We keep getting asked by university concrete labs for a gantry printer they can run their own wall experiments on. I think we can sell 20 a year if it costs us no more than about €150,000 to build. They want to print walls up to 5.4 m long and 2.9 m high, anywhere in a strip 1.6 m wide, and make it longer or taller later without buying a new machine. Beads are about 50 mm wide and 20 to 35 mm high, laid at 250 mm/s, within 5 mm of the plan, and they must stay square to the wall round corners. The mix has stones up to 10 mm. Allow 100 kg for concrete and hose on the moving head.

A typical lab has 12 x 6 m of clear floor that we may not drill and that can be 20 mm out of level. Its crane lifts 2 t, with the hook at 10 m. Nothing may arrive longer than 4 m, and the whole machine has to stay under 4.5 t. Power is 400 V three-phase from a 32 A socket, 8 kW at most. Their pump delivers at up to 30 bar through 75 mm hose with DN80 clamp couplings. Some labs will roll the doors open or work in the yard, so plan for rain, splashed slurry and 5 to 45 °C.

Students will be walking around this thing, so it has to stop before it hurts someone, and there must be an emergency stop close by wherever you stand along it. And it gets washed out every evening: two people, no lifting gear, and they must be able to reach everything that concrete has touched.

**Design reasoning**

**What has to move, and how hard**

A bead of 50 x 35 mm at 250 mm/s is 0.44 l/s, or 1.6 m³/h. That sets the extruder. The rest follows from the moving mass. I estimate 2,550 kg for everything that travels along the wall, plus the 100 kg payload. A stop at 1 m/s² from 250 mm/s takes 31 mm, and I use that ramp throughout.

**Which part of the gantry travels**

Fixed posts with two runways that climb them would keep the floor clear. But the runways need about 7.6 m each, six modules at roughly 200 kg, so I would lift another 1.2 t on four hoists instead of two, and move posts whenever a lab wants more length. I turn it round: two tracks on the floor, a column travelling on each, and one beam climbing between them. Only the beam, its end carriages and the head are lifted, and length is added by laying more track.

Three track modules a side give 6,020 mm of travel, two column modules 3,226 mm, and one beam module 1,778 mm. A track module is 268 teeth of module 3 long (2,526 mm) and a column module 200 teeth of module 4 (2,513 mm), so racks run on across a joint in step. Two 20 mm pins a joint bring the rails into line, and four M16 and two fishplates hold it.

For the modules I compare a closed box with a truss. A 300 x 430 mm box in 6 mm plate has about 8,600 mm² of steel in its section; angle chords with 3 mm lattices and thin panels average about 4,400. Over eleven modules the box adds some 0.9 t, which takes an estimated 3.95 t past the 4.5 t limit. The truss also lets a hand in to the joint bolts. With its four chords alone, the beam sags about 0.25 mm under a 350 kg loaded head in the middle of a 4.0 m span.

**Rollers and racks**

Ground linear guides would need machined seats along every module. For 5 mm on the wall and this cost aim, I choose cold-drawn channels welded on in a jig and 63.5 mm combined track rollers, thirty in all. They can be washed and greased in the open. The left carriage guides; the right one floats 2 mm each way, so tracks that aren't quite parallel don't jam the gantry.

A shaft joining the two sides would cross the floor where the wall stands, so each side has its own servo.

- **Along the track:** 2.4 N m x 50 x 0.94 / 0.045 m gives 2.5 kN a side. The ramp needs 2,650 kg x 1 m/s² / 2 = 1.3 kN plus rolling drag. The head uses the same gearmotor, which saves a variant.
- **Lifting:** a long screw can't grow with the column, but a rack can. I put the bridge at 1,170 kg, so with payload each lift holds 6.2 kN, or 7.0 with the head at its end of travel. The drive gives 9.5 x 64 x 0.94 / 0.056 = 10.2 kN. Its spring brake holds 16 x 64 / 0.056 = 18 kN, more than the whole 12.5 kN.

The pinions are overhung, so these reducers have taper roller output bearings.

**Standing on a floor I can't drill**

Twenty-four scaffold jacks carry twelve crossbeams. There are 28 mm of thread below the levelling nuts, and far more above. The last feet stand 893 mm before the track's rear end, so at the end of travel the column is 114 mm past them. The tracks' own weight holds 37 kN m there; a stop on the ramp with the beam up tips with about 9, and the brakes alone with 24.

Rollers 1.22 m apart carry each column. The carriage around them is 4.06 m long, so that its safety edges lead well ahead of the column. Each edge has 60 mm of overtravel. At the drives' full 283 mm/s the ramp takes 40 and leaves 20, or 70 ms, for the reaction. Spring absorbers at the track ends catch a runaway.

**Concrete, from pump to bead**

DN80 pipe with 4 mm wall climbs the right column: 3 MPa x 88.9 / 8 = 33 MPa of hoop stress. A hose hangs from there to the beam, and a second runs in a chain to the head's open hopper. Pumping straight to the nozzle would be simpler, but the pump's pulses would show in the bead, so a screw meters it. Between a 98 mm flight and a 40 mm shaft, a 70 mm pitch moves 0.40 l a turn. 1.6 m³/h needs 66 rpm of the 150 available, which leaves room for poor filling. The narrowest way is the 25 mm between the shaft's lower end and the cone under it, two and a half stones wide; the nozzle's opening is 40 mm at its narrowest.

A round outlet wouldn't need turning, but it can't lay a flat-sided bead. I use a 50 x 40 mm opening with smoothing flaps, turned a full revolution each way by a belt. The tube runs in two sealed ball bearings behind a wiper, a ring of grease and a lip seal.

For the evening wash, the hose and plugs come off, four latches open and the hopper turns 6° off its studs on to a trestle. Raising the beam then draws the screw out. A sensor stops the screw while the hopper is off.

**Making twenty a year**

No die or mould pays at this number. Frames are sawn angle and laser-cut plate, welded in jigs and then painted or powder-coated; covers are bent sheet, powder-coated. Roller bores are reamed after welding, so distortion doesn't move them. Apart from the pinions, only the nozzle, its swivel and the screw's drive need much turning. Servos, reducers, drives, chains, jacks and pipe fittings are bought.

Each of the five carriages has its drives in a closed box, joined by one harness and a data bus. That keeps seven motor cables out of the energy chains.

**Putting it up**

Crossbeams are levelled and tracks bolted down; carriages roll in from the front end; columns are craned on and bolted. The bridge is joined on the floor and lowered into the column rails from above by four swivel rings. With 2.5 m sling legs the hook needs about 9 m. The lift pinions go in after that.

**Does it do the job?**

- Print space 1.6 x 5.4 x 2.9 m: met, 1.778 x 6.02 x 3.226 m.
- Longer or taller later: met for the joints, rails and racks; chains and hoses must grow too, and taller columns need a new check of sway and tipping.
- 250 mm/s: met, 283 at rated motor speed.
- Bead size, square corners, 10 mm stones: the opening and swivel suit them; to be tested with the mix.
- Within 5 mm: to be tested. Beam sag and 0.25 mm of backlash are small, but the column tops have no tie, and their sway is my main doubt. How far they lean on the ramp with the beam up, with the give of rollers and jacks, must be worked out before release.
- 100 kg on the head: met, with 7.0 kN on a lift that gives 10.2.
- Floor 12 x 6 m: met by the machine, 10.3 x 5.4 m swept; still open for the fence with the pump's hose beside it. The carriages pass the track ends by 1.35 m, which the fence must take in.
- No drilling, 20 mm out of level: met, 28 mm.
- Crane 2 t at 10 m: met, an estimated 1.17 t at about 9 m.
- Pieces under 4 m: met, 3.6 m.
- Under 4.5 t: to be weighed with the fence. The estimate is 3.95 t without it, so at least 31 m of fence must stay under 17.5 kg a metre, feet included, and lighter still by what the operator stand, the platform and the trestle weigh.
- 8 kW at 400 V: met in use. All seven motors at their rating would make 7.15 kW at the shafts, and with losses and 0.4 kW of 24 V load could pass 8. But lifting takes 12.5 kN x 0.05 m/s = 0.6 kW, a travel ramp 2.65 kN x 0.25 m/s = 0.7, and the screw 1.5 at its full rating. With 0.75 for the head, 0.4 each for the nozzle and the 24 V load, that makes about 4.4 kW before losses.
- Pump line, 30 bar: met in the pipe, at 33 MPa against the 355 at which S355 yields. The riser's foot takes the pump's DN80 coupling; couplings and hoses to be pressure-tested.
- Rain, slurry, 5 to 45 °C: to be tested, heat included. IP54 box fans would be good for splashes but not for a hose jet, so they and the exit filters are IP55. Their finer mats cost air, so the heat test has to be run with them.
- Stopping for people: missed at the head and beam, which have no safety edges, so people must be kept out of the print area. A free-standing fence with interlocked gates must go round the swept floor; 0.3 m a side and 0.55 t are left for it, and a way through has to be worked out for the pump hose, which leaves the riser straight toward the fence and follows the gantry for 6 m. On the carriages the ramp takes up to 40 mm of the edge's 60; reaction time to be tested. So is a bridge left hanging on one lift, once the load that its skew puts on the rollers has been calculated.
- Emergency stops: missed at the track ends. There are five on each carriage and two on the head, but they travel along: with the gantry at one end, the far end of the track is 4.9 m from the nearest. Fixed buttons must go on the fence's posts, within reach from both sides; one every 4 m leaves nobody along it more than 2 m away.
- Evening wash by two people: missed at the riser's top elbows, to be tested on the rest. The elbows are 4.7 m up, so they need a ladder. To spare them that climb, sponge balls and a catching cage are to come with the machine. Water from the pump drives a 100 mm ball through the pipe's 81 mm bore and the hoses' 75, into the cage clamped on the end of the head's hose. Elbows are opened only from a rolling platform with guard rails. Its place must still be found, for the fence leaves 0.3 m outside the track and the hose to the beam hangs inside. The hopper with its swivel is heavy, so the trestle is the normal way.
- €150,000: not costed, so open until the parts list is priced, and the operator stand with the controller, the fence and the platform come on top. Welded trusses, drawn rails, shared gearmotors and bought parts serve it.

The model that follows still lacks the fence, the fixed buttons and the riser's platform. All three guard people, so each holds up its release. The operator stand with its safety PLC, the trestle, the sponge balls and their cage aren't drawn yet either; the tests of the stops and the wash need them.

design.py (build123d, millimetres) builds the pieces and their assembly, and ends with product, the parts list, where each made piece names the folder of its shop programs. Its other words: bodies: what moves as one, the first standing still; joins: how the copies of a body hold; joints: a tree, each at 0 in the pose drawn; couples: gears, screws, belts and cables; cables: drawn only; order: each copy with the way it comes from, and how far; show: about six seconds of the product at work; yearly: how many are made in a year; spec: the ratings, loads, sizes and flows of such a product; drives: what moves each axis; tools: tool points with their payload. Part 1 of 6:

FILE: design.py
"""Track-mounted gantry concrete printer, indoor build: one beam module, two column modules and three track modules a side."""

import math
from collections import namedtuple

from build123d import *


# ---- Axes
Y_TRAVEL, Z_TRAVEL, X_TRAVEL = 6020, 3226, 1778  # the print volume of this build
SIDE_X = 2110  # middle of a track and of its column
HEAD_X, NOZZLE_Y = -200, -500
Z_LOWEST = -130  # the outlet is then 20 above the floor, for the first layer

# ---- Fasteners
PITCH = {3: 0.5, 4: 0.7, 5: 0.8, 6: 1, 8: 1.25, 10: 1.5, 12: 1.75, 16: 2, 20: 2.5}
CLEAR = {3: 3.4, 4: 4.5, 5: 5.5, 6: 6.6, 8: 9, 10: 11, 12: 13.5, 16: 17.5}
HEXAGON = {5: (8, 3.5, 4.7), 6: (10, 4, 5.2), 8: (13, 5.3, 6.8), 10: (16, 6.4, 8.4), 12: (18, 7.5, 10.8), 16: (24, 10, 14.8), 20: (30, 12.5, 18)}  # flats, head, nut
CAP_HEAD = {4: (7, 3), 5: (8.5, 4), 6: (10, 5), 8: (13, 6), 10: (16, 8), 12: (18, 10)}  # head, key
FLAT_WASHER = {10: (10.5, 20, 2), 12: (13, 24, 2.5)}  # bore, outside, thickness
SPACER, RIVET_NUT, EARTH_STUD, LUG = 48, (9, 14), 6, (1, 22)
STOP_HOLE, SENSOR_HOLE, PLUG_PILOT = 22.5, 18.5, 3.3  # stop buttons and lamp to IEC 60947-5-1
PLUG_FLANGE, PLUG_SCREW, PLUG_CUT, PLUG_HOOD = (43, 113), (16, 51.5), (35, 82), (43, 93.5)  # heavy-duty connector size 16B
BARB, CUT_PLAY = 0.6, 0.15  # of what snaps into a cut-out

# ---- Truss modules: X along, Y across the rails, Z from the back to the rack
Truss = namedtuple("Truss", "wide deep module teeth rack")
TRACK = Truss(300, 430, 3, 268, 30)  # the beam is a track module upside down
COLUMN = Truss(460, 300, 4, 200, 40)  # rack sizes
TRACK_L, COLUMN_L = (math.pi * t.module * t.teeth for t in (TRACK, COLUMN))  # whole teeth, so that racks run on across joints
END_T, WEB_T, PANEL_T = 12, 3, 1.5  # wall thicknesses
CHORD, CHORD_T, MAIN_CHORD, MAIN_CHORD_T = 50, 5, 100, 6
JOINT_BOLT_IN, CHORD_HOLE = 30, 25
RAIL_W, RAIL_H, RAIL_T, RAIL_IN = 80, 35, 8, 45  # cold-drawn guide channel, 64 +0.2 between its flanges
RAIL_LEAD, END_GAP = (12, 0.4), 0.25  # a ramp, long and deep; rails and racks stop short of a module's end, so that the end plates meet
RAIL_EAR = (33, 3)  # reach and toe of the ears on a track's end plate, which are welded under the ends of the carrying flanges
JOINT_PIN, JOINT_PIN_IN = 20, (80, 23)  # two a joint, in holes that are reamed from the rails after welding; they hold a step to 0.1
SEAT, RACK_IN = 20, 5
RACK_SCREWS = {TRACK: (6, 460), COLUMN: (16, 160)}  # count and pitch; the bridge hangs on the grip of a column's
FISH_REACH, FISH_W, FISH_T = 110, 40, 8
CROSSBEAM_AT = (370, 370 + TRACK_L / 2)
STATION, STATION_BOLT = 500, 35  # hole pairs on the columns, for pipe standoffs and chain straps
HAND_HOLE = (30, 250)  # reaches the joint bolts

# ---- Tracks
TRACK_MODULES, TRACK_FRONT, TRACK_Z = 3, -1880, 125
TRACK_TOP, TRACK_BACK = TRACK_Z + TRACK.deep, TRACK_FRONT + TRACK_MODULES * TRACK_L
Y_SPARE = (TRACK_MODULES * TRACK_L - Y_TRAVEL) / 2  # from the column to the track's end, at the end of travel
CROSS_W, CROSS_H, CROSS_T, CROSS_INNER, CROSS_LONG, CROSS_SHORT = 80, 60, 4, 560, 700, 490
# The rear 893 of a track overhangs its last feet. There the tracks' weight holds 37 kN m; with the beam up, a stop on the drives' ramp of 1 m/s2 tips with 9, the brakes alone with 24.
CROSSBEAM_Y = [TRACK_FRONT + k * TRACK_L + y for k in range(TRACK_MODULES) for y in CROSSBEAM_AT]
FOOT_X, FOOT_D, FOOT_TOP, FOOT_NUT_H = (-425, 265), 32, 490, 32
SLEEVE_D, SLEEVE_T = 20, 3  # keeps a bolt from crushing the crossbeam
BUFFER_T, BUFFER_H, ABSORBER_X, ABSORBER_Z, ABSORBER_L = 15, 155, 275, 470, 500
Y_CHAIN_X, Y_TRAY_Y, Y_TRAY_W = 440, -1100, 132  # two trays, each as long as a module
Y_CHAIN_END, INLET_AT, TRAY_EARTH = 700, 960, (1100, 30)  # along the rear tray
TRAY_SCREWS = [y - Y_TRAY_Y for y in CROSSBEAM_Y[1:3]]
SUPPLY_INLET = (90, 90, 80)

# ---- Guide bearings and drives
ROLLER_D, ROLLER_STUD, ROLLER_GAP, ROLLER_PLATE = 63.5, 24, 3, 12
ROLLER_THROW, ROLLER_FLOAT = 0.24, 2  # the Y rollers are set against the rail by eccentric studs; the right carriage floats across its track
Servo = namedtuple("Servo", "flange length shaft shaft_l pilot circle screw")
SMALL_SERVO, MEDIUM_SERVO, LARGE_SERVO = Servo(60, 120, 14, 30, 50, 70, 4), Servo(80, 150, 19, 35, 70, 90, 5), Servo(130, 205, 22, 50, 110, 145, 8)
SERVO_FLANGE_T, HUB_SCREW = 10, (6, 4, 12)  # the clamp screw: outside the shaft, beside the slit, above the flange
Reducer = namedtuple("Reducer", "d length shaft shaft_l nose pilot circle screw key key_h")  # keys to DIN 6885
SMALL_REDUCER = Reducer(60, 70, 14, 62, 20, 40, 52, 5, 5, 2)
MEDIUM_REDUCER = Reducer(115, 130, 32, 98, 40, 80, 100, 10, 10, 3)
LARGE_REDUCER = Reducer(160, 165, 40, 110, 40, 130, 145, 12, 12, 3)
Mount = namedtuple("Mount", "long wide t hole_x hole_y screw window")
MEDIUM_MOUNT, LARGE_MOUNT = Mount(200, 124, 12, 82, 40, 10, 125), Mount(270, 170, 15, 112, 55, 12, 175)
MESH_SETTING = 1.5  # a drive plate shifts so far on its screws, which sets the backlash
Pinion = namedtuple("Pinion", "module teeth width hub")
TRAVEL_PINION, LIFT_PINION = Pinion(3, 30, 34, 50), Pinion(4, 28, 44, 60)
BACKLASH, WASHER_D, WASHER_T = 0.25, 55, 5
TRAVEL_RATIO, LIFT_RATIO, SCREW_RATIO, NOZZLE_RATIO = 50, 64, 10, 20
TRAVEL_AXIS, LIFT_AXIS = (t.rack - t.module + p.module * p.teeth / 2 for t, p in ((TRACK, TRAVEL_PINION), (COLUMN, LIFT_PINION)))  # pinion above the module
TRAVEL_FACE, LIFT_FACE = [r.shaft_l + 1 - p.width / 2 for r, p in ((MEDIUM_REDUCER, TRAVEL_PINION), (LARGE_REDUCER, LIFT_PINION))]  # reducer to mid-rack
TRACK_RACK, COLUMN_RACK = (t.wide / 2 - RACK_IN - t.rack / 2 for t in (TRACK, COLUMN))

# ---- Drive panel in its sealed box, one in each carriage; Z rises from the box's back, and the cables come in at -Y
BOX, BOX_WALL, BOX_SCREW, BOX_GASKET, LID_SCREW, LID_GAP = (300, 400, 200), 1.5, (110, 160), (5, 4), (138, 188), 3  # the gasket is squeezed 25%
LID_Z, LID_EARTH, BOX_EARTH, INDICATOR_AT = BOX[2] + LID_GAP, (96, -150), (-120, 140), (-60, 100)
FAN_AT, FAN_FLANGE, FAN_CUT, FAN_DEPTH, FILTER_DEPTH = (-92, 130), (116.5, 116.5), (92, 92), 25, 12
GLAND_PLATE, GLAND_CUT, GLAND_PLATE_T, GLAND_PLATE_Z = (264, 134), (244, 114), 6, 118
PANEL_W, PANEL_L, PANEL_PLATE_T, PANEL_Z, PANEL_HOLE, PANEL_EARTH = 268, 368, 5, 16, (120, 170), (-10, -174)
PANEL_TOP, BACK_ROW, FRONT_ROW, TAB_T, TAB_OUT = PANEL_Z + PANEL_PLATE_T, 72, -92, 3, 8
DRIVE_AT, DRIVE_SIZE = [(69 * k - 100, BACK_ROW) for k in range(3)], (66, 150, 160)
SUPPLY_AT, SUPPLY_SIZE = (103, BACK_ROW), (56, 110, 105)
SAFETY_AT, SAFETY_SIZE = (-2, FRONT_ROW), (40, 100, 80)
NETWORK_AT, NETWORK_SIZE = (40, FRONT_ROW), (30, 100, 80)
TERMINALS_AT, TERMINALS_SIZE = (96, FRONT_ROW), (70, 110, 75)
BOARD_AT, BOARD_SIZE, BOARD_HOLE, BOARD_T, STANDOFF = (-82, FRONT_ROW), (100, 80), (45, 35), 1.6, 12
DRIVE_PORTS = {"mains": (22, 165), "motor": (-8, 145), "encoder": (-8, 122), "bus in": (-8, 106), "bus out": (22, 106), "stop": (22, 88), "logic": (8, 62)}  # across and up a drive's end face
BOARD_SOCKETS = {**{name: (14 * k - 35, 26) for k, name in enumerate(("drive 1", "fan", "drive 2", "drive 3", "network", "supply"))},
                 **{f"sensor {k + 1}": (15 * k - 35, -26) for k in range(4)}, "safety": (30, -26)}
Way = namedtuple("Way", "x z d end")  # a cable runs straight from the gland plate to Y = end
BOX_WAYS = {
    **{f"{port} {k}": Way(x + DRIVE_PORTS[port][0], DRIVE_PORTS[port][1], d, y - DRIVE_SIZE[1] / 2) for k, (x, y) in enumerate(DRIVE_AT, 1) for port, d in (("motor", 10), ("encoder", 7))},
    **{name: Way(BOARD_AT[0] + BOARD_SOCKETS[name][0], 100, 5, BOARD_AT[1] + BOARD_SOCKETS[name][1]) for name in ("sensor 1", "sensor 2")},
    **{name: Way(SAFETY_AT[0] + x, z, d, FRONT_ROW - SAFETY_SIZE[1] / 2) for name, x, z, d in (("stop 1", -10, 76, 6), ("stop 2", 10, 76, 6), ("hopper", 0, 92, 5))},
    **{name: Way(NETWORK_AT[0] + x, z, d, FRONT_ROW - NETWORK_SIZE[1] / 2) for name, x, z, d in (("camera 1", -7, 76, 6), ("camera 2", 7, 76, 6), ("antenna", 0, 92, 5))},
    **{f"{name} {k}": Way(TERMINALS_AT[0] + x, 79, d, FRONT_ROW - TERMINALS_SIZE[1] / 2) for name, d in (("harness", 26), ("cores", 14)) for k, x in ((1, -22), (2, 9))},
}
ONE_AXIS = ["motor 1", "encoder 1", "sensor 1", "sensor 2"]
BOX_CABLES = {"Left Y": ONE_AXIS + ["stop 1", "stop 2", "harness 1", "harness 2"], "Right Y": ONE_AXIS + ["stop 1", "stop 2", "harness 1"], "Z": ONE_AXIS + ["cores 1", "cores 2"],
              "Head": [name for name in BOX_WAYS if "harness" not in name]}

# ---- Cable ways
BUSH_HOLE, BUSH_L, GIRDER_BUSH, ENTRY_HOLE, ENTRY_AT = 20, 12, (935, 15), 66, COLUMN_L - 167
HARNESS_D, PLUG_GLAND, CONTACT_BLOCK, BOARD_SOCKET_H = 26, (78, 58), (30, 40, 42), 10
COLUMN_WAY, CABLE_WAY, LAMP_LEAD_Z, ANTENNA_LEAD_Z, LEAD_HOLE, GLAND_HOLE = 125, (-40, 245), 2225, 2290, 12, 16.5
SERVO_SOCKETS, SERVO_SOCKET_H = {"encoder": 40, "motor": 68}, 24  # from the servo's back

# ---- Y carriage, about the middle of its track
Y_HALF, HOOD_HALF, HOOD_Z, COVER_T = 2030, 350, (570, 856), 2
GIRDER_W, GIRDER_H, GIRDER_T, GIRDER_HALF = 100, 150, 4, 1800
Y_CHEEK = TRACK.wide / 2 + RAIL_H + ROLLER_GAP
GIRDER_X, GIRDER_TOP = Y_CHEEK + ROLLER_PLATE, HOOD_Z[1] - COVER_T
Y_BRACKET, Y_BRACKET_HALF, ROLLER_PAIR = 570, 95, 40  # of each pair the outer roller carries, and the inner one holds the carriage down
BULKHEAD_Z, BULKHEAD_T, STRIKER_Y, STRIKER_T = 600, 8, 269, 12
STRIKER_RIB_T, STRIKER_RIB_L, STRIKER_RIB_LAP, STRIKER_RIB_TOE = 8, 180, 60, 20
HOOD_SCREW_X, HOOD_SCREW_Y, SKIRT_SCREW_Y = 275, (450, 1100, 1750), 250
HOOD_END_T, BUMPER_L, BUMPER_DEPTH, BUMPER_Z, BUMPER_SCREW = 3, 540, 100, 615, (150, 36)
TOP_STOP, SIDE_STOP = (285, 1900), (1600, 720)
DECK_HALF, DECK_T, BASE_T, DECK_BOLT, DECK_WINDOW = (255, 350), 20, 25, (160, 310), (90, 150)
SENSOR_AT, SENSOR_Z, OUTRIGGER_T = (168, 768), 596, 4
HANGER_W, HANGER_T, Y_PANEL_Z, Y_PANEL_Y = 30, 6, 620, 1250
CHAIN_ARM_Y, CHAIN_ARM_Z, CHAIN_ARM_T = -230, 560, 6  # the track's chain runs below the hoods

# ---- Columns
BASE_Z = GIRDER_TOP + DECK_T
COLUMN_Z = BASE_Z + BASE_T
COLUMN_TOP, CAP_T, TOP_STOP_H = COLUMN_Z + 2 * COLUMN_L, 15, 160
COLUMN_FACE, COLUMN_BACK = SIDE_X - COLUMN.deep / 2, SIDE_X + COLUMN.deep / 2
BASE_BUFFER, BUFFER_D, BUFFER_L = (-215, COLUMN.wide / 2 + RAIL_H + ROLLER_GAP + ROLLER_PLATE / 2), 50, 60  # under the Z carriage's cheeks
STATIONS = [COLUMN_Z + k * COLUMN_L + s for k in range(2) for s in (STATION, COLUMN_L - STATION)]
CHAIN_X, CHAIN_W, CHAIN_H, CHAIN_LINK, CHAIN_Z, CHAIN_LINKS = 2135, 116, 50, 75, 3165, 35  # the loop is drawn out only 200 above the top stops
CHAIN_STRAPS = STATIONS[2:]
CHAIN_BOSS, CHAIN_END_SCREW = 10, 30  # a chain is screwed by brass inserts
CHAIN_END = (560, 1825)  # where the chain meets the Z carriage
STRAP_T = 3

# ---- Concrete pipe, DN80
PIPE_D, PIPE_T, PIPE_X, PIPE_Y, PIPE_Z = 88.9, 4, 2160, -500, (1260, 3785, 4540)
ELBOW_R, ELBOW_REACH, SPOOL_L, TAIL_L, CLAMP_REACH, STANDOFF_T = 160, 188, 300, 170, 100, 8
COLLAR, COUPLING_LUG, CLAMP_EAR, SPLIT = (8, 15, 3, 30), (31, 12), (58, 8), 1  # a collar's rim and neck, high and long, and the screws of the split shells
HOSE_D, HOSE_RING = 90, (110, 140, 4270)

# ---- Z carriage and link box, right-hand side; the left ones are the same, turned half round
HOUSING_X, HOUSING_Y, HOUSING_Z, HOUSING_SEAM = (1540, 2072), 330, (1100, 2215), 1715
WALL_T, SHELF_T, SHELF_Z = 8, 6, 1560
Z_CHEEK, Z_RAIL_X, Z_ROLLERS = COLUMN.wide / 2 + RAIL_H + ROLLER_GAP, COLUMN_FACE + RAIL_IN, (1160, 2150)
Z_DRIVE_Z, Z_PANEL_AT = 1330, (1750, 28)
LOWER_SCREWS = [(x, z) for x in (1600, 1930) for z in (1140, 1535)]
HATCH_SCREWS = [(x, z) for x in (1835, 2035) for z in (CHAIN_END[1], 2106)]
UPPER_SCREWS = [(1600, CHAIN_END[1]), (1600, 2106)]
HATCH_NUTS = [(x, 1965) for x, _ in HATCH_SCREWS[::2]]
PLUGS, GRILLE_AT, COVER_SLOT = [(1690, 1490), (1830, 1490)], (1780, 1220), (50, 60)
RAIN_HOOD = (1585, 1872, 1585, 1708, 70)
COVER_EARTH, HOME_SWITCH_X, SWITCH_LEAD_X = (1760, 1400), 1900, 1830
TOP_SWITCH, TOP_SWITCH_LEAD, ROOF_BUFFER, ROOF_EYE, STOP_PAD_W = (1880, 298), (1790, 150), (2030, 300), (1720, 215), 50
LIFT_BAR_W, LIFT_BAR_T = 70, 20
RING_THREAD, RING_BUSH, RING_COLLAR, RING_PLAY = 24, (22, 33), (30, 3), 0.2  # a load ring's bolt; bush and collars across and high
BOW_D, BOW_SIZE, BOW_R, BOW_PIVOT = 14, (62, 52), 20, 24  # its bow along the middle line, and from the bolt's axis
SWITCH_H, SWITCH_SCREW, SWITCH_GLAND, SWITCH_ROLLER = 30, 10, 48, (86, 17, 60)  # the body to EN 50047; the roller folds back 39
LINK_T, LINK_FLANGE_T, LINK_BOLTS, CLIP_AT = 3, 10, [(y, z) for y in (-225, 225) for z in (1760, 2165)], (1465, 1980)
LINK_WEB_T, LINK_WEB_Y = 4, (148, 200)  # at the beam's bolts and at the housing's
X_BUFFER, X_SWITCH_Z = (194, 1862), 2030
RAIL_DRAIN = (40, 14)  # the beam's top rail is open upward, and drains through the link boxes

# ---- Beam
BEAM_Z = 1745
BEAM_TOP, BEAM_END, TOP_RAIL_Y = BEAM_Z + TRACK.deep, TRACK_L / 2, -105
TRAY_ARMS, TRAY_X, TRAY_Z, TRAY_T, HOSE_Y, HOSE_Z = (-370, 370, 890, 1195), (-700, 1225), 1570, 3, 440, 1640
HOSE_CHAIN_X, HOSE_CHAIN_LINK, HOSE_CHAIN_LINKS, HOSE_CHAIN_W = -60, 140, 6, 134
BEAM_ELBOW_X, TRAY_CLAMPS, TRAY_ARM_T, CLAMP_PLATE_T, TRAY_WALL = 1480, (1040, 1170), 8, 10, 125  # two clamps bear the 230 N m of the full hose
ARM_PROP_W, ARM_FOOT_Z, ARM_SLOT_Z, ARM_SLOT_R = 32, (1832, 1860), 2020, 20  # a tray arm's prop stands on the lower chord, above the rail
X_CHAIN_Y, X_CHAIN_X, X_CHAIN_LINKS, X_TRAY_X = 32, -350, 6, (-1258, 130)  # the loop is drawn out only 230 past the buffer
JUNCTION_AT, JUNCTION_SIZE, JUNCTION_GLAND_Z, JUNCTION_GLAND_L = (620, 45), (260, 160, 90), 52, 30
JUNCTION_GLANDS = {"head 1": (-1, -52, 40), "head 2": (-1, -6, 40), "left": (-1, 48, 50), "right": (1, -13, 50), "switch 1": (1, 62, 20), "switch 2": (1, 34, 20)}  # end, Y and size
X_TRAY_Z, BEARERS, PAD_T = HOUSING_Z[1], [-1150 + 410 * k for k in range(4)], 6  # level with the link box, which the chain runs on to
X_CHAIN_SCREWS, HOSE_CHAIN_SCREWS, HOSE_TRAY_W = (-200, 0), (80, 640), 196

# ---- Head, about the nozzle's X
HEAD_HALF, HEAD_FRONT, X_ROLLER, COVER_RETURN = 210, -740, 175, 40
SPINE_Y, GUSSET_T = -Y_CHEEK - ROLLER_PLATE, 6
HOPPER_SHELF_Z, HOPPER_SHELF_T, MOTOR_SHELF_Z, UNDER_Z = 1237, 10, 1508, 1560
X_DRIVE_X, HEAD_PANEL_Z = 115, 2140
ARM_X, ARM_Z, ARM_T, ARM_BACK = (-90, 190), (2500, 2580), 4, 520
X_CHAIN_END, HOSE_CHAIN_END = -375, 10  # where the chains meet the head
LOWER_COVER_Z, UPPER_COVER_Z = (1420, 2010), (2025, 2370)
LOWER_COVER_SCREWS, UPPER_COVER_SCREWS = [(-250, 1460), (-650, 1460), (-250, 1960)], [(-250, 2075), (-250, 2320)]
HEAD_EARTH, ANTENNA_LEAD_X = (-500, 2230), 178
COWL_SLOT = (200, 14)
SEAM_PLAY = 0.5  # on each side of the seam strip, for the bends' scatter and the powder
HEAD_STOP, HEAD_PLUGS, LAMP_AT, ANTENNA_AT = (-630, 1375), [(-430, 2130), (-570, 2130)], (-285, -560, 2290), (-40, -100)

# ---- Hopper and screw, about the nozzle's axis
# With its four latches open the hopper still hangs on four studs. Turned by its handles, it comes off them: on to a trestle under its funnel flange, from which
# the Z axis draws the screw out, or into the hands of two people, once the nozzle is off.
HOPPER_D, HOPPER_T, HOPPER_FLANGE_T, HOPPER_FLANGE_HALF = 350, 2, 8, 190
HOPPER_Z = (950, HOPPER_SHELF_Z - HOPPER_FLANGE_T)
HOPPER_STUD, STUD_SHOULDER, STUD_HEAD, BAYONET_TURN = 155, (12, 10), (18, 9), 6  # ISO 7379; the screw's drag turns the hopper home
LATCH_AT, LATCH_SCREW, LATCH_BASE_T = (100, 1300), 18, 2.5
HANDLE_D, HANDLE_R, HANDLE_OUT, HANDLE_Z, HANDLE_TURN = 14, 25, 55, (980, 1120), 35
INLET_D, INLET_T, INLET_R, INLET_SLOPE, INLET_Z, INLET_X, INLET_TOP = 100, 4, 200, 50, 1086, 360, 1500
INLET_LIP, INLET_STUB = 165, 90  # the lip is cut upright, and passes the paddle
LEVEL_SENSOR_AT, HOPPER_SENSOR_AT, HOPPER_PLUG = (-82, -110), (185, 60), (-220, 1205)
FLANGE_T, FUNNEL_D, FUNNEL_Z, FUNNEL_CIRCLE, FUNNEL_BEND, DOWEL, DOWEL_SLIP = 12, 220, 807, 180, 12, 8, 8.03
DOWEL_SLOT = 10  # the barrel takes one dowel in a hole and the other in a radial slot of this length
SKIRT_D, SKIRT_H = FUNNEL_D - 8, 39.9
BLOCK_D, BLOCK_Z, BLOCK_H, BLOCK_CIRCLE, BLOCK_TAP = 170, 517, 88, 146, 19
O_RING, RING_GROOVE = (120, 3), (4, 2.3)  # squeezed 23%
BARREL_D, BARREL_T, BARREL_L = 114.3, 5, FUNNEL_Z - BLOCK_Z - BLOCK_H - 3 * FLANGE_T  # DN100 pipe
SCREW_DRIVE_Z = MOTOR_SHELF_Z + ROLLER_PLATE
SCREW_SHAFT_D, SCREW_SHAFT_Z, STEADY = 40, (612, 1418), (44, 52, 14)  # the steady bush's seat is honed in line with the reducer's pilot
FLIGHT_D, FLIGHT_PITCH, FLIGHT_TURNS, FLIGHT_Z = 98, 70, 3, 622  # 0.40 litres a turn: 2 m3/h at 83 rpm; 3.15 clear of the barrel
PADDLE_T = 8
COUPLING_D, COUPLING_L, COUPLING_BORES, COUPLING_SCREW, PIN_Z, PIN_HOLE = 60, 120, (32.03, 40.05), 25, 1385, 10.5
SHAFT_GUARD, SHAFT_GUARD_T, SHAFT_GUARD_LAP, SHAFT_GUARD_SCREWS = 52, 4, (17, 42), [(30, 1290), (30, 1470)]

# ---- Nozzle and its swivel
BEARING, BEARING_GAP, SEAL, SEAL_WASHER = (75, 105, 16), 12, (90, 10), 2  # 61915-2RS and a lip seal to DIN 3760
TUBE_Z, TUBE_BORE, SPACER_RING = (385, 580), 60, (104.8, 4)
WIPER, WIPER_PRESS, GREASE_D, GREASE_TAP = (76, 6), 0.5, 82, 8  # the wiper keeps the paste out of a ring of grease, which stands before the lip seal
SOCKET_GROOVE = (392, 4.15, 70.3)  # height, width and root; its O-ring 70 x 3 is squeezed 20%
DOG_D, DOG_L, DOG_DEPTH = 5.5, 4, 3  # dog points in holes of the tube fix the angle of pulley and nozzle
BELT_PITCH, BELT_W, BELT_Z, COG_TEETH, PULLEY_TEETH, BELT_CENTRES, BELT_SETTING = 8, 20, 470, 22, 44, 145, 2  # HTD 560-8M
GROOVE_R, GROOVE_DEPTH, GROOVE_FLARE, GROOVE_TIP = 2.63, 3.6, 7, 1  # ISO 13050 H8M
PULLEY_Z, PULLEY_SCREW_Z, COG_SCREW = (449, 465, 495), 457, 57
COG_D, PULLEY_D = (n * BELT_PITCH / math.pi - 1.37 for n in (COG_TEETH, PULLEY_TEETH))
NOSE_HALF, NOSE_FRONT, NOSE_BACK, GUARD_SCREWS, GUARD_TOP, SHIELD_Z = 65, -195, 90, (-110, -170), 720, 441
YOKE_SCREW, YOKE_T, CAMERA_AT, EDGE_TAP = 40, 8, (295, 355), 18
SOCKET_Z, SOCKET_SCREW_Z = (255, 435), 410
SOCKET_RELIEF = (1, 10, 3)  # depth, floor and ramps of the undercut in which the O-ring passes the screws' holes
NOZZLE_SIZE, NOZZLE_L, NOZZLE_TIP = (60, 50, 5), 105, 142  # an opening of 50 x 40
FLAP_SCREWS, FLAP_SETTING = (170, 205), 20  # after the first layer the flaps are let down in their slots

FASTENERS = {
    "Joint bolt": "ISO4017 M16x45", "Base bolt": "ISO4017 M16x35", "M16 nut": "ISO4032 M16", "Guide bearing nut": "ISO4032 M20",
    "Bracket bolt": "ISO4017 M12x30", "Crossbeam bolt": "ISO4017 M12x80", "Clamp bolt": "ISO4017 M12x30", "M12 nut": "ISO4032 M12",
    "Flange bolt": "ISO4017 M10x25", "Barrel dowel": "ISO2338 8x20", "Cross pin": "ISO4017 M10x80", "M10 nut": "ISO4032 M10", "Cross pin nut": "ISO7040 M10",
    "Tray clamp bolt": "ISO4017 M12x35", "Latch screw": "ISO7380 M5x8", "Lid screw": "ISO4762 M6x12", "Socket O-ring": "ORING 70x3",
    "Flap screw": "ISO7380 M5x8", "Track rack screw": "ISO4762 M8x50", "Column rack screw": "ISO4762 M8x60", "Block screw": "ISO4762 M8x25",
    "Coupling bolt": "ISO4017 M10x35", "Pipe clamp screw": "ISO4762 M6x16", "M10 washer": "ISO7089 M10", "M12 washer": "ISO7089 M12", "O-ring": "ORING 120x3",
    "Earth stud": "STUD M6x15", "M6 nut": "ISO4032 M6", "Box screw": "ISO4762 M5x12", "M5 nut": "ISO4032 M5", "Long cover screw": "ISO7380 M6x20",
    "Small servo screw": "ISO4762 M4x20", "Medium servo screw": "ISO4762 M5x20", "Large servo screw": "ISO4762 M8x25",
    "Small reducer screw": "ISO4762 M5x20", "Medium reducer screw": "ISO4762 M10x30", "Large reducer screw": "ISO4762 M12x35",
    "Medium plate screw": "ISO4762 M10x25", "Large plate screw": "ISO4762 M12x30", "Pinion screw": "ISO4762 M12x30",
    "Cover screw": "ISO7380 M6x16", "Chain screw": "ISO7380 M6x12", "Panel screw": "ISO7380 M6x12", "Short cover screw": "ISO7380 M6x8", "Tab screw": "ISO4762 M5x8", "Switch screw": "ISO4762 M4x35", "Hub screw": "ISO4762 M5x12",
    "Set screw": "ISO4026 M8x12", "Cog set screw": "ISO4026 M5x10", "Camera screw": "ISO7380 M6x20", "Socket screw": "TAPPING 4.2x13", "Board screw": "ISO7045 M3x6", "Board standoff": "STANDOFF M3x12",
}
# Screws that are locked; the structural bolts hold by their torque, M16 by 240 N m.
LOCKED = {"Bracket bolt", "Clamp bolt", "Tray clamp bolt", "Latch screw", "Hopper stud", "Dog screw", "Flap screw", "Pinion screw", "Cover screw", "Chain screw", "Short cover screw", "Switch screw",
          "Hub screw", "Set screw", "Cog set screw", "Board screw", "Long cover screw", "Panel screw", "Box screw", "Pipe clamp screw"}
PATCHED = {"Tab screw", "Camera screw", "Lid screw", "Nozzle clamp screw"}  # these stand on polycarbonate, which thread lock cracks, or are often undone


# ======== Features that many pieces share
def patch(x0, x1, y0, y1, r=0, mode=Mode.ADD):
    with Locations(((x0 + x1) / 2, (y0 + y1) / 2)):
        if r:
            RectangleRounded(abs(x1 - x0), abs(y1 - y0), r, mode=mode)
        else:
            Rectangle(abs(x1 - x0), abs(y1 - y0), mode=mode)


def window(x0, x1, y0, y1, r=15):
    patch(x0, x1, y0, y1, r, Mode.SUBTRACT)


def holes(points, d):
    with Locations(*points):
        Circle(d / 2, mode=Mode.SUBTRACT)


def block(x0, x1, y0, y1, z0, z1, mode=Mode.ADD):
    with Locations(((x0 + x1) / 2, (y0 + y1) / 2, (z0 + z1) / 2)):
        Box(abs(x1 - x0), abs(y1 - y0), abs(z1 - z0), mode=mode)


def rod(d, z0, z1, points=((0, 0),), plane=Plane.XY, mode=Mode.ADD):
    with Locations(*[plane.location * Pos(u, v, (z0 + z1) / 2) for u, v in points]):
        Cylinder(d / 2, abs(z1 - z0), mode=mode)


def bore(d, z0, z1, points=((0, 0),), plane=Plane.XY):
    rod(d, z0, z1, points, plane, Mode.SUBTRACT)


def half_section(*points):
    """Radius and height, to be revolved about Z."""
    with BuildSketch(Plane.XZ) as section:
        Polygon(*points, align=None)
    return section.sketch


def folded(t, *points):
    """The section of a bent sheet along its middle line; the inner radius is one thickness, in 8 mm plate one and a half."""
    with BuildSketch() as section:
        with BuildLine():
            FilletPolyline(*points, radius=(2 if t == 8 else 1.5) * t)
        trace(line_width=t)
    return section.sketch


def corners(x, y, about=(0, 0)):
    return [(about[0] + i * x, about[1] + j * y) for i in (-1, 1) for j in (-1, 1)]


def circle_of_four(d):
    return corners(d / math.sqrt(8), d / math.sqrt(8))


SIDE, FRONT = Plane.YZ, Plane((0, 0, 0), (1, 0, 0), (0, -1, 0))  # sketches in (y, z) and in (x, z)


# ======== Standard parts
def standard(name):
    kind, size = name.split()
    d, length = ([float(v) for v in size.lstrip("M").split("x")] + [0])[:2]
    shank = [(0, -length), (d / 2 - 0.6, -length), (d / 2, 0.6 - length), (d / 2, 0)]
    with BuildPart() as part:
        if kind in ("ISO4017", "ISO4032", "ISO7040"):
            flats, head, nut = HEXAGON[d]
            high, edge = head if length else nut, flats * 0.062
            with BuildSketch():
                RegularPolygon(flats / 2, 6, major_radius=False)
            extrude(amount=high)
            revolve(half_section((0, 0), (flats / 2 - 0.1, 0), (flats * 0.58, edge), (flats * 0.58, high - edge), (flats / 2 - 0.1, high), (0, high)), Axis.Z, mode=Mode.INTERSECT)
            if length:
                revolve(half_section(*shank, (0, 0)), Axis.Z)
            else:
                if kind == "ISO7040":
                    revolve(half_section((0, high), (0.75 * d, high), (0.64 * d, high + 3), (0, high + 3)), Axis.Z)
                bore(d, 0, 2 * high)
        elif kind == "ISO2338":
            rod(d, 0, length)
            chamfer(part.edges().filter_by(GeomType.CIRCLE), d / 10)
        elif kind == "ISO7089":
            inner, outer, high = FLAT_WASHER[d]
            rod(outer, 0, high)
            bore(inner, 0, high)
        elif kind == "ORING":
            Torus((d + length) / 2, length / 2)
        elif kind == "STUD":
            revolve(half_section((0, 0), (d / 2, 0), (d / 2, length - 0.6), (d / 2 - 0.6, length), (0, length)), Axis.Z)
        elif kind == "STANDOFF":
            rod(4.2, 0, length)
            bore(d, 0, length)
        else:
            if kind == "ISO4762":
                (head, key), high = CAP_HEAD[d], d
                top = [(head / 2, 0), (head / 2, 0.9 * d), (head / 2 - 0.1 * d, d), (0, d)]
            elif kind == "ISO4026":
                key, high, top = d / 2, 0, [(0, 0)]
            else:
                head, high, key = {"ISO7380": (1.75 * d, 0.55 * d, d - 2), "ISO7045": (5.6, 2.4, 1.5), "TAPPING": (8, 3.5, 2)}[kind]
                top = [(head / 2, 0), (head / 2, 0.25 * high), (0.42 * head, 0.6 * high), (0.26 * head, high), (0, high)]
                if kind == "TAPPING":
                    shank = [(0, -length), (0.4, -length), (d / 2, 0.8 * d - length), (d / 2, 0)]
            revolve(half_section(*shank, *top), Axis.Z)
            with BuildSketch(Plane.XY.offset(high)):
                RegularPolygon(key / 2, 6, major_radius=False)
            extrude(amount=-0.55 * (high or d), mode=Mode.SUBTRACT)
    return part.part


def make_hex_spacer():
    with BuildPart() as part:
        with BuildSketch():
            RegularPolygon(6.5, 6, major_radius=False)
        extrude(amount=SPACER)
        rod(6, -10, 0)
        bore(6, SPACER - 20, SPACER)
    return part.part


def make_joint_pin():
    """Its shank is pressed into one end plate; its nose draws the next module into line."""
    r = JOINT_PIN / 2
    with BuildPart() as part:
        revolve(half_section((0, -END_T), (r - 0.6, -END_T), (r + 0.02, 1 - END_T), (r + 0.02, -0.5), (r - 0.015, 0), (r - 0.015, END_T), (r - 3, END_T + 10), (0, END_T + 10)), Axis.Z)
    return part.part


def make_eyebolt():
    with BuildPart() as part:
        revolve(half_section((0, -27), (7, -27), (8, -26), (8, 0), (17.5, 0), (17.5, 4), (10, 12), (0, 12)), Axis.Z)
        with Locations(Pos(0, 0, 31) * Rot(90, 0, 0)):
            Torus(24.5, 7)
    return part.part


def make_load_ring_bolt():
    """Clamps its own bush on Z = 0, and leaves the ring free to swivel between the collars."""
    (d, high), (collar, t), (flats, head, _) = RING_BUSH, RING_COLLAR, HEXAGON[16]
    with BuildPart() as part:
        revolve(half_section((0, -RING_THREAD), (7, -RING_THREAD), (8, 1 - RING_THREAD), (8, 0), (0, 0)), Axis.Z)
        rod(d, 0, high)
        for z in (0, high - t):
            rod(collar, z, z + t)
        with BuildSketch(Plane.XY.offset(high)):
            RegularPolygon(flats / 2, 6, major_radius=False)
        extrude(amount=head)
    return part.part


def make_load_ring():
    """The swivel and its bow, which is folded flat toward -X, are one piece"""
    (d, high), (collar, t), (long, wide) = RING_BUSH, RING_COLLAR, BOW_SIZE
    with BuildPart() as part:
        with BuildSketch(Plane.XY.offset(t + RING_PLAY)):
            patch(-BOW_PIVOT - BOW_D, collar / 2 + 1, -collar / 2 - 1, collar / 2 + 1, BOW_D)
            holes([(0, 0)], d + RING_PLAY)
        extrude(amount=high - 2 * (t + RING_PLAY))
        with BuildLine(Plane.XY.offset(high / 2)):
            FilletPolyline(*[(-BOW_PIVOT - x, side * wide / 2) for x, side in ((0, -1), (0, 1), (long, 1), (long, -1))], radius=BOW_R, close=True)
        with BuildSketch(FRONT):
            with Locations((-BOW_PIVOT, high / 2)):
                Circle(BOW_D / 2)
        sweep()
    return part.part


def make_hopper_stud():
    """Its shoulder bears on Z = 0."""
    (d, length), (head, high) = STUD_SHOULDER, STUD_HEAD
    with BuildPart() as part:
        revolve(half_section((0, -16), (4.4, -16), (5, -15.4), (5, 0), (d / 2, 0), (d / 2, length), (head / 2, length), (head / 2, length + high - 1), (head / 2 - 1, length + high), (0, length + high)), Axis.Z)
        with BuildSketch(Plane.XY.offset(length + high)):
            RegularPolygon(3, 6, major_radius=False)
        extrude(amount=-5, mode=Mode.SUBTRACT)
    return part.part


def dog_screw(length):
    """An M8 shank with its point on Z = 0."""
    return half_section((0, 0), (DOG_D / 2, 0), (DOG_D / 2, DOG_L), (4, DOG_L + 1), (4, length), (0, length))


def make_dog_screw():
    with BuildPart() as part:
        revolve(dog_screw(16), Axis.Z)
        with BuildSketch(Plane.XY.offset(16)):
            RegularPolygon(2, 6, major_radius=False)
        extrude(amount=-5, mode=Mode.SUBTRACT)
    return part.part


def make_nozzle_clamp_screw():
    flats, high, _ = HEXAGON[8]
    with BuildPart() as part:
        revolve(dog_screw(30), Axis.Z)
        with BuildSketch(Plane.XY.offset(30)):
            RegularPolygon(flats / 2, 6, major_radius=False)
        extrude(amount=high)
    return part.part


def make_grease_nipple():
    with BuildPart() as part:
        revolve(half_section((0, -5.5), (3, -5.5), (3, 0), (2.4, 3), (2.4, 6), (3.25, 7.5), (2, 11), (0, 11)), Axis.Z)
        with BuildSketch():
            RegularPolygon(3.5, 6, major_radius=False)
        extrude(amount=3)
    return part.part


def make_hopper_latch():
    with BuildPart() as part:
        with BuildSketch():
            RectangleRounded(50, 30, 4)
            holes([(-LATCH_SCREW, 0), (LATCH_SCREW, 0)], CLEAR[5])
        extrude(amount=LATCH_BASE_T)
        for side in (-1, 1):
            block(side * 9.1, side * 11.6, -9, 9, LATCH_BASE_T, 18)
        bore(6.05, -12, 12, [(0, 11)], SIDE)
    return part.part


def make_hopper_latch_lever():
    """Shut, past its centre, with the hook under the hopper's flange; lever and hook are one piece here"""
    under = HOPPER_Z[1] - LATCH_AT[1]
    with BuildPart() as part:
        with BuildSketch(SIDE):
            Polygon((under, -8), (under, 0.5), (-30, 0.5), (-16, 6), (8, 6), (20, 12), (40, 12), (40, 16), (-20, 16), (-34, 4.5), (under - 4, 4.5), (under - 4, -8), align=None)
        extrude(amount=9, both=True)
        rod(6, -11.6, 11.6, [(0, 11)], SIDE)
    return part.part


def make_rivet_nut():
    """The collar that is upset behind the wall is left out"""
    d, length = RIVET_NUT
    with BuildPart() as part:
        revolve(half_section((3.3, 0), (d / 2, 0), (d / 2, 0.5 - length), (d / 2 - 0.5, -length), (3, -length), (3, -4), (3.3, -4)), Axis.Z)
    return part.part


def make_earth_lug():
    t, reach = LUG
    with BuildPart() as part:
        with BuildSketch():
            Circle(6)
            patch(-3, 3, 0, 12)
            holes([(0, 0)], EARTH_STUD + 0.4)
        extrude(amount=t)
        rod(6, -reach, -11, [(0, 3.2)], FRONT)
    return part.part


def bush(d, length):
    """Soft: it is drawn a little over its hole, and its lip springs out behind the wall."""
    r = d / 2
    with BuildPart() as part:
        revolve(half_section((r - 2.5, 2), (r + 3, 2), (r + 3, 0), (r + 0.15, 0), (r + 0.15, -length), (r + 0.7, -length), (r - 1, -length - 3), (r - 2.5, -length - 3)), Axis.Z)
    return part.part


def make_cable_bush():
    return bush(BUSH_HOLE, BUSH_L)


def make_harness_bush():
    return bush(ENTRY_HOLE, PANEL_T)


def guide_bearing(throw=0, set_back=0):
    """A combined bearing: the main roller runs on the rail's flanges, the small one in its face on the web. Rollers and stud are one piece here"""
    web, r = RAIL_T - RAIL_H - ROLLER_GAP, ROLLER_D / 2
    with BuildPart() as part:
        revolve(half_section((0, -6), (21, -6), (21, 0), (ROLLER_STUD / 2 - 0.02, 0), (ROLLER_STUD / 2 - 0.02, ROLLER_PLATE - 2), (10, ROLLER_PLATE - 1), (10, 33), (9, 34), (0, 34)), Axis.Z)
        revolve(Pos(0, throw) * half_section((0, web + 3), (r - 2, web + 3), (r, web + 5), (r, -7), (r - 1, -6), (0, -6)), Axis((0, throw, 0), (0, 0, 1)))
        rod(24, -6, 6, [(0, web + 12.05 + set_back)], FRONT)
    return part.part


def make_guide_bearing():
    return guide_bearing()


def make_eccentric_guide_bearing():
    return guide_bearing(ROLLER_THROW)


def make_floating_guide_bearing():
    return guide_bearing(ROLLER_THROW, ROLLER_FLOAT)


def servo_case(s):
    half, cut = s.flange / 2, s.flange * 0.32
    with BuildPart() as part:
        with BuildSketch():
            RectangleRounded(s.flange, s.flange, 5)
            holes(circle_of_four(s.circle), CLEAR[s.screw])
        extrude(amount=-SERVO_FLANGE_T)
        with BuildSketch(Plane.XY.offset(-SERVO_FLANGE_T)) as stack:
            Rectangle(s.flange, s.flange)
            chamfer(stack.vertices(), cut)
        extrude(amount=SERVO_FLANGE_T + 25 - s.length)
        rod(0.85 * s.flange, -s.length, 25 - s.length)  # encoder cap
        rod(s.pilot - 0.03, 0, 3)
        rod(20, -half - SERVO_SOCKET_H, 1 - half, [(0, z - s.length) for z in SERVO_SOCKETS.values()], FRONT)
        bore(s.shaft + 3.04, 6 - s.length, 3)
        bore(0.55 * s.flange + 1, 62 - s.length, -18)  # air gap
        bore(0.7 * s.flange + 1, 38 - s.length, 46.4 - s.length)  # brake
        bore(0.5 * s.flange + 1, 11 - s.length, 15 - s.length)
    return part.part


def servo_rotor(s):
    with BuildPart() as part:
        rod(s.shaft, 0, s.shaft_l)
        rod(s.shaft + 3, 7 - s.length, 3)
        rod(0.55 * s.flange, 63 - s.length, -19)
        rod(0.7 * s.flange, 38.2 - s.length, 46.2 - s.length)
        rod(0.5 * s.flange, 12 - s.length, 14 - s.length)
    return part.part


def hub_screw(r, s):
    return s.shaft / 2 + HUB_SCREW[0], HUB_SCREW[2] - r.length


def reducer_housing(r, s):
    gears = s.shaft_l + 2 - r.length
    with BuildPart() as part:
        revolve(half_section((0, r.nose - 2), (r.shaft / 2 + 12, r.nose - 2), (r.shaft / 2 + 12, 10), (r.pilot / 2 - 0.8, 10), (r.pilot / 2 - 0.02, 9), (r.pilot / 2 - 0.02, 0),
                             (r.d / 2, 0), (r.d / 2, 25 - r.length), (0, 25 - r.length)), Axis.Z)
        with BuildSketch(Plane.XY.offset(-r.length)):
            RectangleRounded(s.flange, s.flange, 5)
        extrude(amount=25)
        bore(r.shaft + 8.04, -10, r.nose)
        bore(0.7 * r.d, gears, -10)
        bore(s.shaft + 14.04, -r.length, gears)
        bore(s.shaft + 27, -r.length, 20 - r.length)
        bore(10, -s.flange, 0, [hub_screw(r, s)], FRONT)  # reaches the clamp screw
        bore(s.pilot, -r.length, 4 - r.length)
        bore(r.screw, -2 * r.screw, 0, circle_of_four(r.circle))
        bore(s.screw, -r.length, 20 - r.length, circle_of_four(s.circle))
    return part.part


def reducer_output(r, s):
    gears = s.shaft_l + 2 - r.length
    with BuildPart() as part:
        revolve(half_section((0, r.shaft_l), (r.shaft / 2 - 1, r.shaft_l), (r.shaft / 2 - 0.01, r.shaft_l - 1), (r.shaft / 2 - 0.01, r.nose), (r.shaft / 2 + 4, r.nose),
                             (r.shaft / 2 + 4, -10.05), (0.35 * r.d - 0.5, -10.05), (0.35 * r.d - 0.5, gears + 4.2), (6.05, gears + 4.2), (6.05, gears + 20), (0, gears + 20)), Axis.Z)
        block(0, r.shaft / 2 + r.key_h, 0.02 - r.key / 2, r.key / 2 - 0.02, r.nose + 5, r.shaft_l - 18 + r.key)
        if r is not SMALL_REDUCER:
            bore(12, r.shaft_l - 30, r.shaft_l)
    return part.part


def reducer_input(r, s):
    gears = s.shaft_l + 2 - r.length
    with BuildPart() as part:
        rod(s.shaft + 24, 5 - r.length, 19 - r.length)  # clamping hub
        rod(s.shaft + 14, 19 - r.length, gears + 0.05)
        rod(s.shaft + 20, gears + 0.05, gears + 4)
        rod(12, gears + 4, gears + 19)  # sun
        bore(s.shaft, -r.length, gears - 1)
        block(0, s.shaft + 12, -0.75, 0.75, -r.length, 26 - r.length, Mode.SUBTRACT)
        for d, start, end in ((5, 0, s.flange), (CLEAR[5], -s.flange, 0), (9.5, -s.flange, -HUB_SCREW[1])):
            bore(d, start, end, [hub_screw(r, s)], FRONT)
    return part.part


def make_small_servo_stator():
    return servo_case(SMALL_SERVO)


def make_small_servo_rotor():
    return servo_rotor(SMALL_SERVO)


def make_medium_servo_stator():
    return servo_case(MEDIUM_SERVO)


def make_medium_servo_rotor():
    return servo_rotor(MEDIUM_SERVO)


def make_large_servo_stator():
    return servo_case(LARGE_SERVO)


def make_large_servo_rotor():
    return servo_rotor(LARGE_SERVO)


def make_travel_reducer():
    return reducer_housing(MEDIUM_REDUCER, MEDIUM_SERVO)


def make_travel_reducer_output():
    return reducer_output(MEDIUM_REDUCER, MEDIUM_SERVO)


def make_travel_reducer_input():
    return reducer_input(MEDIUM_REDUCER, MEDIUM_SERVO)


def make_lift_reducer():
    return reducer_housing(LARGE_REDUCER, LARGE_SERVO)


def make_lift_reducer_output():
    return reducer_output(LARGE_REDUCER, LARGE_SERVO)


def make_lift_reducer_input():
    return reducer_input(LARGE_REDUCER, LARGE_SERVO)


def make_screw_reducer():
    return reducer_housing(MEDIUM_REDUCER, LARGE_SERVO)


def make_screw_reducer_output():
    return reducer_output(MEDIUM_REDUCER, LARGE_SERVO)


def make_screw_reducer_input():
    return reducer_input(MEDIUM_REDUCER, LARGE_SERVO)


def make_nozzle_reducer():
    return reducer_housing(SMALL_REDUCER, SMALL_SERVO)


def make_nozzle_reducer_output():
    return reducer_output(SMALL_REDUCER, SMALL_SERVO)


def make_nozzle_reducer_input():
    return reducer_input(SMALL_REDUCER, SMALL_SERVO)


def make_foot():
    with BuildPart() as part:
        with BuildSketch():
            RectangleRounded(150, 150, 10)
            holes(corners(55, 55), 11)
        extrude(amount=5)
        rod(FOOT_D, 5, FOOT_TOP)
        bore(FOOT_D - 10, 5, FOOT_TOP)
    return part.part


def make_foot_nut():
    with BuildPart() as part:
        with BuildSketch(FRONT):
            Polygon((-20, 4), (20, 4), (85, FOOT_NUT_H - 16), (85, FOOT_NUT_H - 4), (-85, FOOT_NUT_H - 4), (-85, FOOT_NUT_H - 16), align=None)
        extrude(amount=7, both=True)
        rod(54, 0, FOOT_NUT_H)
        bore(FOOT_D, 0, FOOT_NUT_H)
    return part.part


def make_shock_absorber():
    """It is met only past the end of travel; body and plunger are one piece here"""
    with BuildPart() as part:
        rod(16, -BUFFER_T - 60, 0)
        revolve(half_section((0, 0), (24, 0), (24, 20), (18, 20), (18, 150), (30, 150), (30, 370), (12, 370), (12, ABSORBER_L - 30), (28, ABSORBER_L - 30), (28, ABSORBER_L), (0, ABSORBER_L)), Axis.Z)
    return part.part


def make_rubber_buffer():
    with BuildPart() as part:
        rod(BUFFER_D, 0, BUFFER_L)
        fillet(part.edges().sort_by(Axis.Z)[-1], 8)
        rod(10, -12, 0)
    return part.part


def bumper_screws(z=0):
    return [(side * BUMPER_SCREW[0], z + BUMPER_SCREW[1]) for side in (-1, 1)]


def make_bumper():
    with BuildPart() as part:
        with BuildSketch(SIDE) as section:
            patch(-20, 20, 0, BUMPER_DEPTH)
            fillet(section.vertices().group_by(Axis.Y)[-1], 16)
        extrude(amount=BUMPER_L / 2, both=True)
        for x, y in bumper_screws():
            block(x - 12, x + 12, 0, y + 12, 0, TAB_T)
        bore(CLEAR[6], 0, TAB_T, bumper_screws())
        rod(LEAD_HOLE - 0.5, -6, 0)  # its lead leaves by this sleeve
    return part.part


def make_stop_button_collar():
    with BuildPart() as part:
        revolve(half_section((5, -16), (11, -16), (11, 0), (30, 0), (30, 4), (22, 20), (5, 20)), Axis.Z)
    return part.part


def make_stop_button():
    with BuildPart() as part:
        revolve(half_section((0, -14), (4.98, -14), (4.98, 24), (20, 26), (20, 34), (14, 40), (0, 42)), Axis.Z)
    return part.part


def make_stop_contact_block():
    with BuildPart() as part:
        Box(*CONTACT_BLOCK, align=(Align.CENTER, Align.CENTER, Align.MIN))
        bore(22, 0, 18)
    return part.part

def sensor(reach):
    with BuildPart() as part:
        rod(18, -reach, 25)
        rod(12, 25, 40)
        with BuildSketch():
            RegularPolygon(12, 6, major_radius=False)
        extrude(amount=4)
    return part.part


def make_sensor():
    return sensor(44)


def make_hopper_sensor():
    """Its lock nut is set so that its face lies 1 above the hopper's flange."""
    return sensor(HOPPER_SHELF_T - 1)


def ring_nut(d):
    with BuildPart() as part:
        with BuildSketch():
            RegularPolygon(d / 2 + 3, 6, major_radius=False)
            holes([(0, 0)], d)
        extrude(amount=5)
    return part.part


def make_m18_nut():
    return ring_nut(18)


def make_m22_nut():
    return ring_nut(22)


def make_gland_nut():
    return ring_nut(16)


def make_cable_gland():
    with BuildPart() as part:
        add(fitting(16, (11, 0), (11, 5), (9, 5), (9, 16), (6, 20), (0, 20)))
        bore(5.2, -14, 20)
    return part.part


def fitting(d, *outline):
    """A part that stands on a panel, with a thread of d through it."""
    with BuildPart() as part:
        revolve(half_section((0, -14), (d / 2, -14), (d / 2, 0), *outline), Axis.Z)
    return part.part


def make_humidity_indicator():
    return fitting(18, (16, 0), (16, 6), (12, 9), (0, 9))


def make_signal_lamp():
    return fitting(22, (30, 0), (30, 74), (28, 74), (28, 210), (18, 230), (0, 230))


def make_antenna():
    return fitting(18, (18, 0), (18, 20), (8, 30), (6, 140), (0, 142))


def make_head_plug():
    return fitting(22, (17, 0), (17, 15), (20, 15), (20, 65), (12, 85), (0, 85))


def make_limit_switch():
    with BuildPart() as part:
        with BuildSketch():
            RectangleRounded(60, 31, 3)
            holes([(0, -SWITCH_SCREW), (0, SWITCH_SCREW)], CLEAR[4])
        extrude(amount=SWITCH_H)
        block(30, 52, -12, 12, 3, SWITCH_H - 3)  # head
        rod(16, -SWITCH_GLAND, -30, [(0, SWITCH_H / 2)], SIDE)
    return part.part


def make_limit_switch_lever():
    """It is set on its shaft, so that it trips between the end of travel and the buffer."""
    (x, y, z), shaft = SWITCH_ROLLER, (41, SWITCH_H / 2)
    with BuildPart() as part:
        rod(12, -y - 3.5, -12, [shaft], FRONT)
        with BuildSketch(FRONT.offset(-y - 6.5)):
            SlotArc(Edge.make_line(shaft, (x, z)), 12)
        extrude(amount=3)
        rod(18, -y - 3.5, 3.5 - y, [(x, z)], FRONT)
    return part.part


def make_harness_socket():
    half = PLUG_HOOD[0] / 2
    with BuildPart() as part:
        with BuildSketch():
            RectangleRounded(*PLUG_FLANGE, 3)
            holes(corners(*PLUG_SCREW), CLEAR[4])
        extrude(amount=4)
        block(-half, half, -PLUG_HOOD[1] / 2, PLUG_HOOD[1] / 2, 4, 24)
        block(-half - 0.7, half + 0.7, -30, 30, 14, 18)  # the latches hook under this rib
        block(0.5 - PLUG_CUT[0] / 2, PLUG_CUT[0] / 2 - 0.5, 0.5 - PLUG_CUT[1] / 2, PLUG_CUT[1] / 2 - 0.5, -18, 0)
    return part.part


def latches(top):
    with BuildPart() as part:
        with BuildSketch(FRONT):
            for v in (-1, 1):
                Polygon(*[(v * (PLUG_HOOD[0] / 2 + x), z) for x, z in ((-1, top), (-1, top - 5), (1, top - 5), (1, 13.9), (0.1, 13.9), (0.1, 12), (1.5, 8), (2.6, 8), (2.6, top))][::v], align=None)
        extrude(amount=14, both=True)
    return part.part


def make_harness_plug():
    half = PLUG_HOOD[1] / 2
    with BuildPart() as part:
        with BuildSketch(SIDE):
            Polygon((-half, 24), (half, 24), (half, 55), (25, 80), (-half, 80), align=None)
        extrude(amount=PLUG_HOOD[0] / 2, both=True)
        add(latches(50))
        rod(38, half, PLUG_GLAND[0], [(0, PLUG_GLAND[1])], FRONT)
    return part.part


def make_socket_cap():
    with BuildPart() as part:
        with BuildSketch(Plane.XY.offset(24)):
            RectangleRounded(*PLUG_HOOD, 3)
        extrude(amount=14)
        add(latches(38))
    return part.part


def make_cable_clip():
    with BuildPart() as part:
        with BuildSketch(Plane.XZ):
            patch(-10, 36, 0, 3)
            with Locations((36, 19)):
                Circle(19)
                Circle(15.5, mode=Mode.SUBTRACT)
        extrude(amount=12, both=True)
        bore(CLEAR[6], 0, 3)
    return part.part


def boxed(size):
    """An electrical unit with a screw tab at each end."""
    w, l, h = size
    with BuildPart() as part:
        block(-w / 2, w / 2, -l / 2, l / 2, 0, h)
        chamfer(part.edges().group_by(Axis.Z)[-1], 3)
        block(-w / 2, w / 2, -l / 2 - 2 * TAB_OUT, l / 2 + 2 * TAB_OUT, 0, TAB_T)
        bore(CLEAR[5], 0, TAB_T, tab_holes((0, 0), size))
    return part.part


def tab_holes(at, size):
    return [(at[0], at[1] + end * (size[1] / 2 + TAB_OUT)) for end in (-1, 1)]


def make_servo_drive():
    w, l, h = DRIVE_SIZE
    with BuildPart() as part:
        add(boxed(DRIVE_SIZE))
        for k in range(7):
            block(-w / 2, 14 - w / 2, -l / 2, l / 2, 12 + 20 * k, 24 + 20 * k, Mode.SUBTRACT)  # cooling fins
    return part.part


def make_power_supply():
    return boxed(SUPPLY_SIZE)


def make_terminal_strip():
    return boxed(TERMINALS_SIZE)


def make_safety_module():
    return boxed(SAFETY_SIZE)


def make_network_switch():
    return boxed(NETWORK_SIZE)


def make_supply_inlet():
    """Its connectors are left out"""
    return boxed(SUPPLY_INLET)


def make_junction_box():
    with BuildPart() as part:
        add(boxed(JUNCTION_SIZE))
        for end, y, d in JUNCTION_GLANDS.values():
            rod(d, end * JUNCTION_SIZE[0] / 2, end * (JUNCTION_SIZE[0] / 2 + JUNCTION_GLAND_L), [(y, JUNCTION_GLAND_Z)], SIDE)
    return part.part


def make_panel_box():
    (w, l, h), t = BOX, BOX_WALL
    with BuildPart() as part:
        with BuildSketch():
            RectangleRounded(w, l, 2 * t)
        extrude(amount=h)
        with BuildSketch(Plane.XY.offset(t)):
            RectangleRounded(w - 2 * t, l - 2 * t, t)
        extrude(amount=h, mode=Mode.SUBTRACT)
        for i, j in corners(1, 1):
            block(i * (LID_SCREW[0] - 7), i * (w / 2 - t), j * (LID_SCREW[1] - 7), j * (l / 2 - t), h - 18, h - 2)
        rod(12, h - 2, LID_Z, corners(*LID_SCREW))  # the lid seats on these
        rod(12, t, PANEL_Z, corners(*PANEL_HOLE))
        rod(14, t, PANEL_Z - 2, corners(*BOX_SCREW))  # blind, so that the box is screwed on from outside and stays tight
        bore(6, LID_Z - 14, LID_Z, corners(*LID_SCREW))
        bore(6, PANEL_Z - 10, PANEL_Z, corners(*PANEL_HOLE))
        bore(6, 0, 12, corners(*BOX_SCREW))
        bore(EARTH_STUD, 0, w, [BOX_EARTH], SIDE)
        for spot, size in [(spot, FAN_CUT) for spot in vent_places()] + [(gland_plate_place(), GLAND_CUT)]:
            with Locations(spot):
                Box(*size, 4 * t, mode=Mode.SUBTRACT)
    return part.part


def vent_places():
    """The fan and the exit filter lie crosswise, so that the air passes the drives."""
    return [Rot(0, 0, turn) * Plane((-BOX[0] / 2, *FAN_AT), (0, -1, 0), (-1, 0, 0)).location for turn in (0, 180)]


def gland_plate_place():
    return FRONT.offset(BOX[1] / 2).location * Pos(0, GLAND_PLATE_Z)


def make_box_lid():
    w, l, t = BOX[0] + 2 * BOX_WALL, BOX[1] + 2 * BOX_WALL, BOX_WALL
    with BuildPart() as part:
        with BuildSketch(Plane.XY.offset(t)):
            RectangleRounded(w + 2 * t, l + 2 * t, 4 * t)
        extrude(amount=-10 - t)
        with BuildSketch():
            RectangleRounded(w, l, 3 * t)
        extrude(amount=-10, mode=Mode.SUBTRACT)
        bore(CLEAR[6], 0, t, corners(*LID_SCREW))
        bore(EARTH_STUD, 0, t, [LID_EARTH])
        bore(SENSOR_HOLE, 0, t, [INDICATOR_AT])
    return part.part


def make_box_gasket():
    (wide, thick), w, l = BOX_GASKET, BOX[0] + 2 * BOX_WALL, BOX[1] + 2 * BOX_WALL
    with BuildPart() as part:
        with BuildSketch():
            RectangleRounded(w, l, 3 * BOX_WALL)
            Rectangle(w - 2 * wide, l - 2 * wide, mode=Mode.SUBTRACT)
        extrude(amount=-thick)
    return part.part


def snap_in(flange, cut, high):
    """A plate on Z = 0, with a rim that fills a cut-out of the box, and two springy tongues that hook behind the wall."""
    x, y, behind = cut[0] / 2 - CUT_PLAY, cut[1] / 2 - CUT_PLAY, -BOX_WALL - 0.05
    with BuildPart() as part:
        with BuildSketch():
            RectangleRounded(*flange, 6)
        extrude(amount=high)
        with BuildSketch():
            Rectangle(2 * x, 2 * y)
            Rectangle(2 * x - 3, 2 * y - 3, mode=Mode.SUBTRACT)
        extrude(amount=-BOX_WALL)
        for v in (-1, 1):
            block(-8, 8, v * (y - 3), v * y, -BOX_WALL, high - 2, Mode.SUBTRACT)
        with BuildSketch(SIDE):
            for v in (-1, 1):
                Polygon(*[(v * (y + dy), z) for dy, z in ((0, high - 2), (-1, high - 2), (-1, -7), (0, -7), (CUT_PLAY + BARB, behind - 1), (CUT_PLAY + BARB, behind), (0, behind))][::v], align=None)
        extrude(amount=7, both=True)
    return part.part


def louvred(depth):
    """The mat behind the louvres is solid here"""
    half = FAN_CUT[0] / 2 - 4
    with BuildPart() as part:
        add(snap_in(FAN_FLANGE, FAN_CUT, 18))
        block(-half, half, -half, half, -BOX_WALL - depth, 0)
        with Locations(*[(0, 11 * k, 18) for k in range(-3, 4)]):
            Box(FAN_CUT[0], 6, 16, mode=Mode.SUBTRACT)
    return part.part


def make_filter_fan():
    return louvred(FAN_DEPTH)


def make_exit_filter():
    return louvred(FILTER_DEPTH)
